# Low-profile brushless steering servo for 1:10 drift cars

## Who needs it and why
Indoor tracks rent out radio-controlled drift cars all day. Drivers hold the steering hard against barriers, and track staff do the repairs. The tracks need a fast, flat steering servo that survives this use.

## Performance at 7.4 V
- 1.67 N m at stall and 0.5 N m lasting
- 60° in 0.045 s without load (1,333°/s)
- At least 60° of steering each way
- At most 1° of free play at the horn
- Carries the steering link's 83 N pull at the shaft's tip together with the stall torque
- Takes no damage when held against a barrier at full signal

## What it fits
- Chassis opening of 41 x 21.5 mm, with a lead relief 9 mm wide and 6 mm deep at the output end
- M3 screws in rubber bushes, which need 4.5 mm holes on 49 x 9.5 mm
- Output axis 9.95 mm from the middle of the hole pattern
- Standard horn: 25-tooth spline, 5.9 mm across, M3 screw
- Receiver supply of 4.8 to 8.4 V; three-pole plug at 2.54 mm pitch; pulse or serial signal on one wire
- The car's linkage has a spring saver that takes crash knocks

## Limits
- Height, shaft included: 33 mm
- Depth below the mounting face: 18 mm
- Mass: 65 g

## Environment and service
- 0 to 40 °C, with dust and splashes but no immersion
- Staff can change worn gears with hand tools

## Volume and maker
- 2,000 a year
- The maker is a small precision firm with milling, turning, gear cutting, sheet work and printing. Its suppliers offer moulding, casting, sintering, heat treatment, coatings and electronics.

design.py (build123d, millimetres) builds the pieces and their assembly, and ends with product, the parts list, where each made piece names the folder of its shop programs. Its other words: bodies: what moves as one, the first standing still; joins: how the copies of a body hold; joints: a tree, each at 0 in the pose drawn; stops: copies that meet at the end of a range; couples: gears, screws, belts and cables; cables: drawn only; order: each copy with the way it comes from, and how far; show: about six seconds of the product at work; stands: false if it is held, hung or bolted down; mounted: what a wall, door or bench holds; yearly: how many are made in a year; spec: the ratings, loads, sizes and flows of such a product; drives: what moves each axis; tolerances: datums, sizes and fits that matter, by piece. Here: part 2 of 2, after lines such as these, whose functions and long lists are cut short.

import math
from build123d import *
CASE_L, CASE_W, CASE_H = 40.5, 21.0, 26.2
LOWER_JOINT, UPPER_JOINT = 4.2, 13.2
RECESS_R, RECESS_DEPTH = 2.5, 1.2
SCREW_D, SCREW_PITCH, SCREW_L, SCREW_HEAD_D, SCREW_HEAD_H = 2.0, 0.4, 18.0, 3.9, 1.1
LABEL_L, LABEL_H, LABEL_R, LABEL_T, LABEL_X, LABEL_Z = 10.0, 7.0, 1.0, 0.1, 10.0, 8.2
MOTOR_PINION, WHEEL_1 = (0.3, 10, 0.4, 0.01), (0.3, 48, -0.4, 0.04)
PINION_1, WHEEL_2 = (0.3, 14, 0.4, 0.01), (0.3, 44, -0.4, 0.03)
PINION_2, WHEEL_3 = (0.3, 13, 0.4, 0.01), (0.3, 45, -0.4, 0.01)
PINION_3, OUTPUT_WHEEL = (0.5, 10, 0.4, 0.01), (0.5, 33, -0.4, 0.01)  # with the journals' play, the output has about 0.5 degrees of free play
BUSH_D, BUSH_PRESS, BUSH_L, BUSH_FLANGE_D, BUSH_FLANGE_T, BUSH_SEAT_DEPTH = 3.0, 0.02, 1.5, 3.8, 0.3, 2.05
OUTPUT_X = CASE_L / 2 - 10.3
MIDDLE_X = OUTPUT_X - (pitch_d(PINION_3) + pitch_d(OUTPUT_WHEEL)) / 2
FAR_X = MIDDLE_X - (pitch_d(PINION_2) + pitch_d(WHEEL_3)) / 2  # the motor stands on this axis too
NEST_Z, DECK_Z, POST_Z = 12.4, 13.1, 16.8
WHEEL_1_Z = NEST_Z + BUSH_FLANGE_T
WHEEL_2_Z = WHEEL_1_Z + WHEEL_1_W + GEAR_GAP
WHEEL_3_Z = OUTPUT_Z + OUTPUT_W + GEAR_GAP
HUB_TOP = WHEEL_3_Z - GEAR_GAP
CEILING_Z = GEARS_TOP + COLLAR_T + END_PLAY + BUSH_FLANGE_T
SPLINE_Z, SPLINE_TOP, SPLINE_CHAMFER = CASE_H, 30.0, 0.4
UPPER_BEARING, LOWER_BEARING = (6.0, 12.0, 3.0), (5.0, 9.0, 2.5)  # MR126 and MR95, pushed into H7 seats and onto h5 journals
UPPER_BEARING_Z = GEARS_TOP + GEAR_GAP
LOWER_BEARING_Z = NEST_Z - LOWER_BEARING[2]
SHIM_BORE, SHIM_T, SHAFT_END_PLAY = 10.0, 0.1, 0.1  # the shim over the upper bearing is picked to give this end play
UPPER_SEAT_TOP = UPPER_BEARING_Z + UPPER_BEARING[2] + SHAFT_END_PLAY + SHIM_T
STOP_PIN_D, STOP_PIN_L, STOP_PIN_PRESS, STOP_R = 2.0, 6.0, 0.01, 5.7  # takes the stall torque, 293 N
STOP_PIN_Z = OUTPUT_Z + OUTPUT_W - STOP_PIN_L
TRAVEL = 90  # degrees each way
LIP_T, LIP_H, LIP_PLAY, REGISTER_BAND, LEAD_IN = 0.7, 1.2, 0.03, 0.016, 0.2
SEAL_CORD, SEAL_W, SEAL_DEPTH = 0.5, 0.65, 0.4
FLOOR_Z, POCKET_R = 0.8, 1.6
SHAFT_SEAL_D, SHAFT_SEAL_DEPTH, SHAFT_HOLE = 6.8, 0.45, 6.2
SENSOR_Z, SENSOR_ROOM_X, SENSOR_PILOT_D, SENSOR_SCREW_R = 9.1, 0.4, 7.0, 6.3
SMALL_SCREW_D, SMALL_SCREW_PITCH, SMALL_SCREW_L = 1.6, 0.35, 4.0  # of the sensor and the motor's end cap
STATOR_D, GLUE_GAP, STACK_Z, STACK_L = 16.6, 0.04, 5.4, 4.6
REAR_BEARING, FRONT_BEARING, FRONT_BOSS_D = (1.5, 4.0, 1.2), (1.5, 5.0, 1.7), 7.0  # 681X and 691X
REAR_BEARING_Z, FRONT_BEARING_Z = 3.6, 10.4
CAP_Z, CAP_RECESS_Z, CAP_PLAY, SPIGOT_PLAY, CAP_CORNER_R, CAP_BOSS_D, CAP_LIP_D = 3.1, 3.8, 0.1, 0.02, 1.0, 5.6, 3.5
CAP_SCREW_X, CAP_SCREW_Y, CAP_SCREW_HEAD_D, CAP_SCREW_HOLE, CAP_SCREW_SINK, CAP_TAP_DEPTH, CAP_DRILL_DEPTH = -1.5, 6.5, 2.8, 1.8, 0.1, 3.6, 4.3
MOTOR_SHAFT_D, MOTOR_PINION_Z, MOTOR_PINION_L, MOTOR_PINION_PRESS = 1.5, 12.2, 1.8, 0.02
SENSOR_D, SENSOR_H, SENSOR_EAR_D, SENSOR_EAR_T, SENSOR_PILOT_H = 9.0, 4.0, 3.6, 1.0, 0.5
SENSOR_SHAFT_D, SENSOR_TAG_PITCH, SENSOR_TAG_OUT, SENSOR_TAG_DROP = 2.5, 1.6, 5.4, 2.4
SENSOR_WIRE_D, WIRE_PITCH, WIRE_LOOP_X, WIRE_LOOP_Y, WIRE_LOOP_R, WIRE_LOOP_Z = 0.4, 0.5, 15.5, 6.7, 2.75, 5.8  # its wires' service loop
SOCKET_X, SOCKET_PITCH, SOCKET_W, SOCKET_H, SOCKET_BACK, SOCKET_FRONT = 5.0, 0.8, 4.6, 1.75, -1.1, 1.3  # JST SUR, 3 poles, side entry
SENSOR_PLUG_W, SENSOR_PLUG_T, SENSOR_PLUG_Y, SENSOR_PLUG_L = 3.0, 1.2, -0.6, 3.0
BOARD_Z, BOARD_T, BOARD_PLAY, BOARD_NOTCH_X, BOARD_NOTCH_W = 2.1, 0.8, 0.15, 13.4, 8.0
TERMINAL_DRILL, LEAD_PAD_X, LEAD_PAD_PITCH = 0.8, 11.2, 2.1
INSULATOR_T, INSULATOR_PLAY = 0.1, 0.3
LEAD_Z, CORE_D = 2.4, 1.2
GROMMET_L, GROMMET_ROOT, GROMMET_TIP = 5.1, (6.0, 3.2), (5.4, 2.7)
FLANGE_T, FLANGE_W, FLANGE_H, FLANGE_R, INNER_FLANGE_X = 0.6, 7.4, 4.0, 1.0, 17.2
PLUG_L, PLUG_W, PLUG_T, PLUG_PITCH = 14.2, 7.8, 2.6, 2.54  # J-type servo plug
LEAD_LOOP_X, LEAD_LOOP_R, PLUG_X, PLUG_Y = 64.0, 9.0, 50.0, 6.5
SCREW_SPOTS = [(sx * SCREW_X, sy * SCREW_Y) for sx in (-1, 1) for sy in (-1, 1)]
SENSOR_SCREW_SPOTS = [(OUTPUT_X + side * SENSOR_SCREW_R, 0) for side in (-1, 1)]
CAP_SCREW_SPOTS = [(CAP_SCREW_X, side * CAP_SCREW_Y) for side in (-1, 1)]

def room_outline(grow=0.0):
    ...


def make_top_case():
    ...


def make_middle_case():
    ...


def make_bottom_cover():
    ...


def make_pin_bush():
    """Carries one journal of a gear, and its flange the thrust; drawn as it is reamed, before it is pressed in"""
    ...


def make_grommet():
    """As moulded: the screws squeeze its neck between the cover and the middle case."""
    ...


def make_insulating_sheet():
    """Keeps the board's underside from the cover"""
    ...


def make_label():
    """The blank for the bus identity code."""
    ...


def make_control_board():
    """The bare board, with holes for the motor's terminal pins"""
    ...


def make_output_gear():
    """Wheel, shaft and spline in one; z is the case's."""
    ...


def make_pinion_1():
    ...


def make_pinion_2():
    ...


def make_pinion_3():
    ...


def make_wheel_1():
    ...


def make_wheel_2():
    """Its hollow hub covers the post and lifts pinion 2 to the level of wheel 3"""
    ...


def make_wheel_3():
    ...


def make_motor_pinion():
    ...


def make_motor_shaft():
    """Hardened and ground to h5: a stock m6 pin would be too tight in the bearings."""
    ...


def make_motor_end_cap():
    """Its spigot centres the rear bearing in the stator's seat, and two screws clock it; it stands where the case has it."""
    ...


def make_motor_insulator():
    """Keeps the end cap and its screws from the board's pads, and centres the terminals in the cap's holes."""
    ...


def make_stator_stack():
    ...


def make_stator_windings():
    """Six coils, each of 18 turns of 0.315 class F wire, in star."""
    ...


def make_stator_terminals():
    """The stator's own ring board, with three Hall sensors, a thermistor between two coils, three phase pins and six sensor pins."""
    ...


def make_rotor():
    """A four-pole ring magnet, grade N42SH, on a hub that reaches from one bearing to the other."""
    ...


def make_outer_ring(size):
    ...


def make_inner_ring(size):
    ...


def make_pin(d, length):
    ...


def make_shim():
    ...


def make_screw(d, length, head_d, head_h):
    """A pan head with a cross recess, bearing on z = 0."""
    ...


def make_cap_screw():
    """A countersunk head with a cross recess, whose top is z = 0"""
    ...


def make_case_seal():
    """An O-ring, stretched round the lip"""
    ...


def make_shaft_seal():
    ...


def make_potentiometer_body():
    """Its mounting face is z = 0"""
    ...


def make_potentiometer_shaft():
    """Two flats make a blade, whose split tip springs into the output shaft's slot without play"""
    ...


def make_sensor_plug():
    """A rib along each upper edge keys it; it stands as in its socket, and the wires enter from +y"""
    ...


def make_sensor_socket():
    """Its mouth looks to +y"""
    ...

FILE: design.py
def make_plug():
    """The lead enters at y = 0; the key rib is on the signal side"""
    with BuildPart() as plug:
        Box(PLUG_W, PLUG_L, PLUG_T, align=(Align.CENTER, Align.MIN, Align.MIN))
        chamfer(plug.edges().filter_by(Axis.Y), 0.2)
        with Locations((-PLUG_W / 2 + 0.3, PLUG_L, 0.2)):
            Box(1.5, PLUG_L / 2, 0.8, align=(Align.MAX, Align.MAX, Align.MIN))
        for y, size, depth in ((0, 1.7, -3), (PLUG_L, 0.9, 6)):  # the cores' mouths and the sockets
            with BuildSketch(Plane.XZ.offset(-y)):
                with Locations((0, PLUG_T / 2)), GridLocations(PLUG_PITCH, 0, 3, 1):
                    Rectangle(size, size)
            extrude(amount=depth, mode=Mode.SUBTRACT)
        with Locations((0, 0.6 * PLUG_L, PLUG_T)), GridLocations(PLUG_PITCH, 0, 3, 1):  # the contacts' latch windows
            Box(1.5, 2.6, 0.8, mode=Mode.SUBTRACT)
    return plug.part


def meshed(gear, turned, way, mate):
    """How far the mate, which lies in that direction from the gear, is turned to sit in its teeth."""
    return (way + 180 - (0.5 - (way - turned) * gear[1] / 360) * 360 / mate[1]) % (360 / mate[1])


GEAR_3_TURN = meshed(OUTPUT_WHEEL, 0, 180, PINION_3)
GEAR_2_TURN = meshed(WHEEL_3, GEAR_3_TURN, 180, PINION_2)
GEAR_1_TURN = meshed(WHEEL_2, GEAR_2_TURN, 0, PINION_1)
MOTOR_TURN = meshed(WHEEL_1, GEAR_1_TURN, 180, MOTOR_PINION)
BOARD_TOP = BOARD_Z + BOARD_T

if __name__ == "__main__":
    motor = Location((FAR_X, 0, 0))
    bush, case_seal, cap_screw = make_pin_bush(), make_case_seal(), make_cap_screw()
    case_screw = make_screw(SCREW_D, SCREW_L, SCREW_HEAD_D, SCREW_HEAD_H)
    sensor_screw = make_screw(SMALL_SCREW_D, SMALL_SCREW_L, 3.2, 1.3)
    bush_places = [Location((x, 0, CEILING_Z - BUSH_FLANGE_T)) for x in (MIDDLE_X, FAR_X)]
    bush_places += [Location((x, 0, z + BUSH_FLANGE_T), (180, 0, 0)) for x, z in ((MIDDLE_X, NEST_Z), (FAR_X, POST_Z))]
    assembly = Compound(children=[
        Location() * make_middle_case(),  # Middle case-1
        Location() * make_top_case(),  # Top case-1
        Location() * make_bottom_cover(),  # Bottom cover-1
        *[Location((x, y, RECESS_DEPTH), (180, 0, 0)) * case_screw for x, y in SCREW_SPOTS],  # Case screw, thread lock
        *[Location((0, 0, z)) * case_seal for z in (LOWER_JOINT - SEAL_DEPTH / 2, UPPER_JOINT + SEAL_DEPTH / 2)],  # Case seal
        Location((LABEL_X, CASE_W / 2, LABEL_Z), (-90, 0, 0)) * make_label(),  # Label-1
        Location((OUTPUT_X, 0, 0)) * make_output_gear(),  # Output gear-1
        Location((OUTPUT_X + STOP_R, 0, STOP_PIN_Z)) * make_pin(STOP_PIN_D, STOP_PIN_L),  # Stop pin-1
        Location((OUTPUT_X, 0, UPPER_BEARING_Z)) * make_outer_ring(UPPER_BEARING),  # Upper bearing outer ring-1
        Location((OUTPUT_X, 0, UPPER_BEARING_Z)) * make_inner_ring(UPPER_BEARING),  # Upper bearing inner ring-1
        Location((OUTPUT_X, 0, LOWER_BEARING_Z)) * make_outer_ring(LOWER_BEARING),  # Lower bearing outer ring-1
        Location((OUTPUT_X, 0, LOWER_BEARING_Z)) * make_inner_ring(LOWER_BEARING),  # Lower bearing inner ring-1
        Location((OUTPUT_X, 0, UPPER_SEAT_TOP + SHAFT_SEAL_DEPTH - SEAL_CORD / 2 - 0.05)) * make_shaft_seal(),  # Shaft seal-1
        Location((OUTPUT_X, 0, UPPER_SEAT_TOP - SHIM_T)) * make_shim(),  # Thrust shim-1
        *[place * bush for place in bush_places],  # Pin bush
        Location((MIDDLE_X, 0, 0), (0, 0, GEAR_3_TURN)) * make_pinion_3(),  # Third pinion-1
        Location((MIDDLE_X, 0, WHEEL_3_Z), (0, 0, GEAR_3_TURN)) * make_wheel_3(),  # Third wheel-1
        Location((FAR_X, 0, 0), (0, 0, GEAR_2_TURN)) * make_pinion_2(),  # Second pinion-1
        Location((FAR_X, 0, WHEEL_2_Z), (0, 0, GEAR_2_TURN)) * make_wheel_2(),  # Second wheel-1
        Location((MIDDLE_X, 0, WHEEL_1_Z), (0, 0, GEAR_1_TURN)) * make_pinion_1(),  # First pinion-1
        Location((MIDDLE_X, 0, WHEEL_1_Z), (0, 0, GEAR_1_TURN)) * make_wheel_1(),  # First wheel-1
        Location((FAR_X, 0, MOTOR_PINION_Z), (0, 0, MOTOR_TURN)) * make_motor_pinion(),  # Motor pinion-1
        Location() * make_motor_end_cap(),  # Motor end cap-1
        *[Location((x, y, CAP_Z + CAP_SCREW_SINK), (180, 0, 0)) * cap_screw for x, y in CAP_SCREW_SPOTS],  # Cap screw, thread lock
        Location((0, 0, CAP_Z - INSULATOR_T)) * make_motor_insulator(),  # Motor insulator-1
        motor * make_stator_stack(),  # Motor stator-1
        motor * make_stator_windings(),  # Motor windings-1
        motor * make_stator_terminals(),  # Motor terminals and Hall sensors-1
        motor * make_rotor(),  # Motor rotor-1
        Location((FAR_X, 0, REAR_BEARING_Z)) * make_motor_shaft(),  # Motor shaft-1
        Location((FAR_X, 0, REAR_BEARING_Z)) * make_outer_ring(REAR_BEARING),  # Motor bearing outer ring-1
        Location((FAR_X, 0, REAR_BEARING_Z)) * make_inner_ring(REAR_BEARING),  # Motor bearing inner ring-1
        Location((FAR_X, 0, FRONT_BEARING_Z)) * make_outer_ring(FRONT_BEARING),  # Motor front bearing outer ring-1
        Location((FAR_X, 0, FRONT_BEARING_Z)) * make_inner_ring(FRONT_BEARING),  # Motor front bearing inner ring-1
        Location((OUTPUT_X, 0, SENSOR_Z)) * make_potentiometer_body(),  # Potentiometer body-1
        Location((OUTPUT_X, 0, SENSOR_Z)) * make_potentiometer_shaft(),  # Potentiometer shaft-1
        *[Location((x, y, SENSOR_Z - SENSOR_EAR_T), (180, 0, 0)) * sensor_screw for x, y in SENSOR_SCREW_SPOTS],  # Sensor screw, thread lock
        Location((0, 0, BOARD_Z)) * make_control_board(),  # Control board-1
        Location((SOCKET_X, 0, BOARD_TOP)) * make_sensor_socket(),  # Sensor socket-1
        Location((SOCKET_X, 0, BOARD_TOP)) * make_sensor_plug(),  # Sensor plug-1
        Location((0, 0, FLOOR_Z)) * make_insulating_sheet(),  # Insulating sheet-1
        Location() * make_grommet(),  # Grommet-1
        Location((PLUG_X, PLUG_Y, 0), (0, 0, 90)) * make_plug(),  # Servo plug-1
    ])

UP, DOWN = [0, 0, 1], [0, 0, -1]
MOTOR = "frameless brushless motor 16.6 x 4.6, 6 slots, 4 poles, Hall sensors, 100k NTC thermistor, 0.3 ohm, 7.4 V, 39000 rpm, 0.005 N m, 0.015 N m peak"
POTENTIOMETER = "servo potentiometer 9 mm, 5k linear, conductive plastic, 220 deg, flat-sided split shaft"
BLACK = "#17181b anodised aluminium"


def lead_core(k, finish):
    """One core of the flat lead (k = -1, 0, 1 along y): from its pad through the grommet, on edge round the loop, and flat again into the plug."""
    on_pad, on_edge, out, back = BOARD_TOP + CORE_D / 2, (1.5 + k) * CORE_D, [1, 0, 0], [-1, 0, 0]
    points = [([LEAD_PAD_X, k * LEAD_PAD_PITCH, on_pad], out), ([LEAD_PAD_X + 1, k * LEAD_PAD_PITCH, on_pad], out),
              ([INNER_FLANGE_X, k * CORE_D, LEAD_Z], out), ([CASE_L / 2 + GROMMET_L, k * CORE_D, LEAD_Z], out),
              ([PLUG_X - PLUG_L - 2, 0.9 * k * CORE_D - 1, (1 + 0.5 * k) * CORE_D], [1, -0.3, 0]),
              ([LEAD_LOOP_X, PLUG_Y - 2 * LEAD_LOOP_R, on_edge], out), ([LEAD_LOOP_X + LEAD_LOOP_R, PLUG_Y - LEAD_LOOP_R, on_edge], [0, 1, 0]),
              ([LEAD_LOOP_X, PLUG_Y - 0.7 * k * CORE_D, (1.3 + 0.7 * k) * CORE_D], back), ([PLUG_X + 6, PLUG_Y - k * CORE_D, PLUG_T / 2], back),
              ([PLUG_X, PLUG_Y - k * PLUG_PITCH, PLUG_T / 2], back), ([PLUG_X - 3, PLUG_Y - k * PLUG_PITCH, PLUG_T / 2], back)]
    return {"d": CORE_D, "finish": finish, "through": [["case", at, way] for at, way in points]}


def sensor_wire(k, finish):
    """From a tag of the potentiometer, once round it and into the plug: 31 mm, so that the board is plugged while it lies beside the case."""
    tag_x, tag_z, pole_x, pole_z = OUTPUT_X + k * SENSOR_TAG_PITCH, SENSOR_Z - SENSOR_TAG_DROP, SOCKET_X + k * SOCKET_PITCH, BOARD_TOP + SOCKET_H / 2
    end, side, bend, tag_y = WIRE_LOOP_X - k * WIRE_PITCH, WIRE_LOOP_Y - k * WIRE_PITCH, WIRE_LOOP_R - k * WIRE_PITCH, SENSOR_TAG_OUT - 0.5
    mouth, across, back = SENSOR_PLUG_Y + SENSOR_PLUG_L, [0, 1, 0], [0, -1, 0]
    points = [([tag_x, -tag_y, tag_z], back), ([tag_x + side - tag_y, -side, tag_z - 0.2], [1, 0, -0.2]), ([end, bend - side, WIRE_LOOP_Z], across), ([end, side - bend, WIRE_LOOP_Z], across),
              ([end - bend, side, WIRE_LOOP_Z], [-1, 0, 0]), ([pole_x + bend, side, (WIRE_LOOP_Z + pole_z) / 2], [-1, 0, -0.3]), ([pole_x, side - bend, pole_z], back), ([pole_x, mouth - 1, pole_z], back)]
    return {"d": SENSOR_WIRE_D, "finish": finish, "through": [["case", at, way] for at, way in points]}


def bearing(name, what, size):
    text = f"ball bearing {what}, {size[0]:g} x {size[1]:g} x {size[2]:g}"
    return {f"{name} {ring} ring": {"bought": text, "material": "bearing steel", "finish": "ground steel"} for ring in ("outer", "inner")}


def dowel(d, length):
    return {"bought": f"hardened dowel pin {d:g} m6 x {length:g}, steel, ISO 8734", "material": "hardened steel, 60 HRC", "finish": "ground steel"}


def thread(d, pitch, x, y, z0, z1, male=False):
    return {"male": male, "d": d, "pitch": pitch, "from": [x, y, z0], "to": [x, y, z1]}


def hinge(name, x, z):
    return {"name": name, "type": "hinge", "on": "case", "moves": name, "at": [x, 0, z], "axis": UP}


def put(copies, way=None, travel=20):
    return {"put": copies, "from": way, "travel": travel} if way else {"put": copies}


def rings(name):
    return [f"{name} outer ring-1", f"{name} inner ring-1"]


def register(play, bearing_z):
    """The flats of the upper lip, or of the room that it enters, are held close to the output's bearing seat: they keep each shaft's two seats in line."""
    flats = [edge.center() for edge in room_outline(-play).edges().filter_by(GeomType.LINE)]
    return {"general": "ISO 2768-mK", "datums": [[0, CASE_W / 2 - 0.4, UPPER_JOINT], [OUTPUT_X, 0, bearing_z + 1]],
            "features": [{"at": [flat.X, flat.Y, UPPER_JOINT + 1], "place": REGISTER_BAND} for flat in flats]}


product = {
    "name": "Low-profile brushless RC steering servo",
    "yearly": 2000,
    "pieces": {
        "Top case": {"folder": "top_case", "material": "aluminium 6061-T6", "finish": BLACK},
        "Middle case": {"folder": "middle_case", "material": "aluminium 6061-T6", "finish": BLACK},
        "Bottom cover": {"folder": "bottom_cover", "material": "aluminium 6061-T6", "finish": BLACK},
        "Output gear": {"folder": "output_gear", "material": "stainless steel 420", "finish": "stainless steel"},
        # At stall the flanks bear 950, 1060, 1670 and 1810 MPa from the first stage to the last, and 0.55 of that at the lasting torque. The last two stages
        # are hardened; the first two stay as the bar is sold, quenched and tempered, whose flanks bear 1300 MPa at rest and 750 MPa for ever.
        "Third pinion": {"folder": "pinion_3", "material": "alloy steel 42CrMo4", "finish": "blackened steel"},
        "Third wheel": {"folder": "wheel_3", "material": "alloy steel 42CrMo4", "finish": "steel"},
        "Second pinion": {"folder": "pinion_2", "material": "alloy steel 42CrMo4", "finish": "blackened steel"},
        "Second wheel": {"folder": "wheel_2", "material": "alloy steel 42CrMo4", "finish": "steel"},
        "First pinion": {"folder": "pinion_1", "material": "alloy steel 42CrMo4", "finish": "blackened steel"},
        "First wheel": {"folder": "wheel_1", "material": "alloy steel 42CrMo4", "finish": "steel"},
        "Motor pinion": {"folder": "motor_pinion", "material": "alloy steel 42CrMo4", "finish": "steel"},
        "Motor shaft": {"folder": "motor_shaft", "material": "stainless steel 420", "finish": "ground steel"},
        "Motor end cap": {"folder": "motor_end_cap", "material": "aluminium 6061-T6", "finish": "aluminium"},
        "Pin bush": {"folder": "pin_bush", "material": "phosphor bronze", "finish": "bronze"},
        "Control board": {"folder": "control_board", "material": "FR4", "finish": "green"},
        "Grommet": {"folder": "grommet", "material": "rubber NBR", "finish": "#202226 rubber"},
        "Insulating sheet": {"folder": "insulating_sheet", "material": "PET", "finish": "white plastic"},
        "Motor insulator": {"folder": "motor_insulator", "material": "PET", "finish": "white plastic"},
        "Label": {"folder": "label", "material": "PET", "finish": "#c9d0d4 plastic"},
        "Motor stator": {"bought": MOTOR, "material": "laminated silicon steel", "finish": "steel", "grams": 3.3},
        "Motor windings": {"bought": MOTOR, "material": "copper", "finish": "copper", "grams": 1.3},
        "Motor terminals and Hall sensors": {"bought": MOTOR, "material": "glass-epoxy board, tinned brass pins", "finish": "green", "grams": 0.15},
        "Motor rotor": {"bought": MOTOR, "material": "neodymium magnet on a steel hub", "finish": "nickel", "grams": 1.9},
        "Stop pin": dowel(STOP_PIN_D, STOP_PIN_L),
        **bearing("Upper bearing", "MR126", UPPER_BEARING),
        **bearing("Lower bearing", "MR95", LOWER_BEARING),
        **bearing("Motor bearing", "681X", REAR_BEARING),
        **bearing("Motor front bearing", "691X", FRONT_BEARING),
        "Thrust shim": {"bought": "shim ring 10 x 12 x 0.1, steel", "material": "steel strip, cold rolled", "finish": "steel"},
        "Case seal": {"bought": "O-ring 31 x 0.5, NBR 70", "material": "rubber NBR", "finish": "black rubber"},
        "Shaft seal": {"bought": "O-ring 6 x 0.5, NBR 70", "material": "rubber NBR", "finish": "black rubber"},
        "Potentiometer body": {"bought": POTENTIOMETER, "material": "PBT", "finish": "black plastic", "grams": 0.6},
        "Potentiometer shaft": {"bought": POTENTIOMETER, "material": "stainless steel", "finish": "steel", "grams": 0.2},
        "Case screw, thread lock": {"bought": "low pan head screw M2 x 18, cross recess, black nickel", "material": "steel 8.8", "finish": "#55565a steel",
                                    "threads": [thread(SCREW_D, SCREW_PITCH, 0, 0, 0, -SCREW_L, True)]},
        "Sensor screw, thread lock": {"bought": "ISO7045 M1.6x4"},
        "Cap screw, thread lock": {"bought": "countersunk precision screw M1.6 x 4, head 2.8, cross recess", "material": "steel 8.8", "finish": "zinc steel",
                                   "threads": [thread(SMALL_SCREW_D, SMALL_SCREW_PITCH, 0, 0, -1, -SMALL_SCREW_L, True)]},
        "Sensor socket": {"bought": "board socket JST SM03B-SURS-TF, keyed, 3 poles at 0.8", "material": "PA66", "finish": "white plastic", "grams": 0.03},
        "Sensor plug": {"bought": "wire plug JST 03SUR-32S, keyed, 3 poles at 0.8, friction lock", "material": "PA66", "finish": "white plastic", "grams": 0.02},
        "Servo plug": {"bought": "servo plug, J type, keyed, 3 gold-plated crimp sockets at 2.54", "material": "PA66", "finish": "black plastic", "grams": 0.5},
    },
    "bodies": {
        "case": ["Middle case-1"],
        "output": ["Output gear-1", "Stop pin-1", "Upper bearing inner ring-1", "Lower bearing inner ring-1", "Potentiometer shaft-1"],
        "gear 3": ["Third pinion-1", "Third wheel-1"],
        "gear 2": ["Second pinion-1", "Second wheel-1"],
        "gear 1": ["First pinion-1", "First wheel-1"],
        "rotor": ["Motor shaft-1", "Motor rotor-1", "Motor pinion-1", "Motor bearing inner ring-1", "Motor front bearing inner ring-1"],
    },
    "joins": [
        ["Stop pin-1", "Output gear-1", "press"], ["Third pinion-1", "Third wheel-1", "press"], ["Second pinion-1", "Second wheel-1", "press"], ["First pinion-1", "First wheel-1", "press"],
        ["Pin bush-1", "Top case-1", "press"], ["Pin bush-2", "Top case-1", "press"], ["Pin bush-3", "Middle case-1", "press"], ["Pin bush-4", "Middle case-1", "press"],
        ["Motor pinion-1", "Motor shaft-1", "press"], ["Motor rotor-1", "Motor shaft-1", "glue"],
        ["Motor stator-1", "Middle case-1", "glue"],  # the bond takes its heat to the case
        ["Motor terminals and Hall sensors-1", "Control board-1", "solder"], ["Sensor socket-1", "Control board-1", "solder"], ["Sensor plug-1", "Sensor socket-1", "press"],
        ["Motor insulator-1", "Motor end cap-1", "glue"], ["Insulating sheet-1", "Bottom cover-1", "glue"], ["Label-1", "Middle case-1", "glue"],  # self-adhesive films
    ],
    "joints": [
        {**hinge("output", OUTPUT_X, UPPER_BEARING_Z), "range": [-TRAVEL, TRAVEL]},
        hinge("gear 3", MIDDLE_X, WHEEL_3_Z), hinge("gear 2", FAR_X, HUB_TOP), hinge("gear 1", MIDDLE_X, WHEEL_2_Z), hinge("rotor", FAR_X, STACK_Z),
    ],
    "stops": [{"joint": "output", "at": end, "between": ["Stop pin-1", "Middle case-1"]} for end in (-TRAVEL, TRAVEL)],

    "couples": [
        {"follows": "gear 3", "drive": "output", "ratio": -OUTPUT_WHEEL[1] / PINION_3[1], "between": ["Third pinion-1", "Output gear-1"]},
        {"follows": "gear 2", "drive": "gear 3", "ratio": -WHEEL_3[1] / PINION_2[1], "between": ["Second pinion-1", "Third wheel-1"]},
        {"follows": "gear 1", "drive": "gear 2", "ratio": -WHEEL_2[1] / PINION_1[1], "between": ["First pinion-1", "Second wheel-1"]},
        {"follows": "rotor", "drive": "gear 1", "ratio": -WHEEL_1[1] / MOTOR_PINION[1], "between": ["Motor pinion-1", "First wheel-1"]},
    ],
    # At 7.4 V: 17 kgf cm at stall and 60 degrees in 0.045 s. The motor gives 1.77 mN m/A, and the greased train passes 76%.
    # The lasting torque takes 2.1 A and makes 2 W, which warm the case by 28 K; stall takes 7.2 A of the 8.2 A that the board allows.
    "drives": [{"joint": "output", "by": ["Motor stator-1", "Motor rotor-1"], "rated": 0.5, "peak": 1.67, "speed": 1333, "brake": False}],
    # Rails: VBAT, 4.8 to 8.4 V from the receiver through the lead, 2 A lasting and 3.5 A at stall, in pulses of 9 A; +3V3 from regulator U2, 30 mA.
    # Lead (J1): ground, VBAT, and the grey core for the pulse or bus signal, which reaches U1 through a resistor and a clamp diode.
    # Motor (J2): three phase pins soldered into the bridge Q1 to Q6; its Hall sensors (J3) take +3V3 and go to U1's timer inputs.
    # Current limit: U1's comparator sets what U3 reads across the shunt R1 against a divider with the stator's thermistor (J3), and breaks each pulse
    # of the bridge in hardware: at 9 A when the winding is cold, 4.2 A at 100 C and 2.9 A at 120 C. A blocked servo settles at about 115 C.
    # Potentiometer (J4): three wires to a keyed plug, +3V3, ground and the wiper to U1's converter. No brake and no stop button.
    # U1's firmware, which closes the loop and keeps the output off its stops, is left out
    "cables": [lead_core(-1, "black plastic"), lead_core(0, "black plastic"), lead_core(1, "#8d9096 plastic"),
               sensor_wire(-1, "black plastic"), sensor_wire(0, "white plastic"), sensor_wire(1, "red plastic")],
    "order": [
        {"group": "rotor", "steps": [put(["Motor shaft-1"]), put(["Motor rotor-1"], UP), put(rings("Motor front bearing"), UP), put(["Motor pinion-1"], UP)]},
        {"group": "end cap", "steps": [put(["Motor end cap-1"]), put(rings("Motor bearing"), UP)]},
        {"group": "gear 1", "steps": [put(["First wheel-1"]), put(["First pinion-1"], UP)]},
        {"group": "gear 2", "steps": [put(["Second wheel-1"]), put(["Second pinion-1"], UP)]},
        {"group": "gear 3", "steps": [put(["Third wheel-1"]), put(["Third pinion-1"], DOWN)]},
        {"group": "output", "steps": [put(["Output gear-1"]), put(["Stop pin-1"], DOWN)]},
        {"group": "top", "steps": [put(["Top case-1"]), put(["Pin bush-1", "Pin bush-2"], DOWN), put(["Shaft seal-1"], DOWN), put(["Thrust shim-1"], DOWN), put(rings("Upper bearing"), DOWN)]},
        {"group": "board", "steps": [put(["Control board-1"]), put(["Sensor socket-1"], UP), {"put": ["Sensor plug-1"], "path": [[0, 2.2, 0], [0, 0, 10]]}]},
        {"group": "cover", "steps": [put(["Bottom cover-1"]), put(["Insulating sheet-1"], UP)]},
        put(["Middle case-1"]),
        put(["Pin bush-3", "Pin bush-4"], UP),
        put(["Motor stator-1", "Motor windings-1", "Motor terminals and Hall sensors-1"], DOWN),
        put(["@rotor"], DOWN),
        put(["@end cap"], DOWN),
        put(["Cap screw, thread lock-1", "Cap screw, thread lock-2"], DOWN),
        put(["Motor insulator-1"], DOWN),
        put(rings("Lower bearing"), UP),
        put(["Potentiometer body-1", "Potentiometer shaft-1"], DOWN),  # with its three wires on
        put(["Sensor screw, thread lock-1", "Sensor screw, thread lock-2"], DOWN),
        # All teeth, journals and thrust faces get 0.3 g of low-friction gear grease (PAO with PTFE, NLGI 2; friction 0.08) as they go in.
        {"put": ["@gear 1"], "path": [[0, 0, 0.5], [2, 0, 0], [0, 0, 15]]},  # it slides under the post, and drops into its nest
        put(["@gear 2"], UP),
        put(["@output"], UP),  # with the sensor and the stop pin at neutral
        put(["@gear 3"], UP),
        put(["Case seal-2"], UP),
        put(["@top"], UP),  # the shaft's O-ring, greased, slides along the spline and up the journal's lead-in
        put(["Case seal-1"], DOWN),
        # The lead comes with its plug crimped on; it is threaded through the grommet and soldered to the board before that goes in
        put(["Grommet-1"], DOWN),
        put(["@board"], DOWN),
        put(["@cover"], DOWN),
        put([f"Case screw, thread lock-{n}" for n in range(1, 5)], DOWN, 25),
        put(["Label-1"], [0, 1, 0], 10),
        put(["Servo plug-1"], UP),
    ],
    "show": [{"move": {"output": angle}, "seconds": seconds} for angle, seconds in ((60, 1.2), (-60, 1.8), (25, 1.0), (-15, 0.7), (10, 0.6), (0, 0.7))],
    "tolerances": {"Top case": register(0, UPPER_BEARING_Z), "Middle case": register(LIP_PLAY, LOWER_BEARING_Z)},
    "stands": False,
    "mounted": ["Top case-1"],
    "spec": {"grams": 53, "volts": 7.4, "watts": 15, "mates": [["Output gear-1", "M3"]],
             # Stall torque, and the steering link's pull with it on a 20 mm horn
             "loads": [{"joint": "output", "newton_metres": 1.67}, {"on": "Output gear-1", "newtons": 83, "way": [0, 1, 0], "at": [OUTPUT_X, 0, SPLINE_TOP]}]},
}
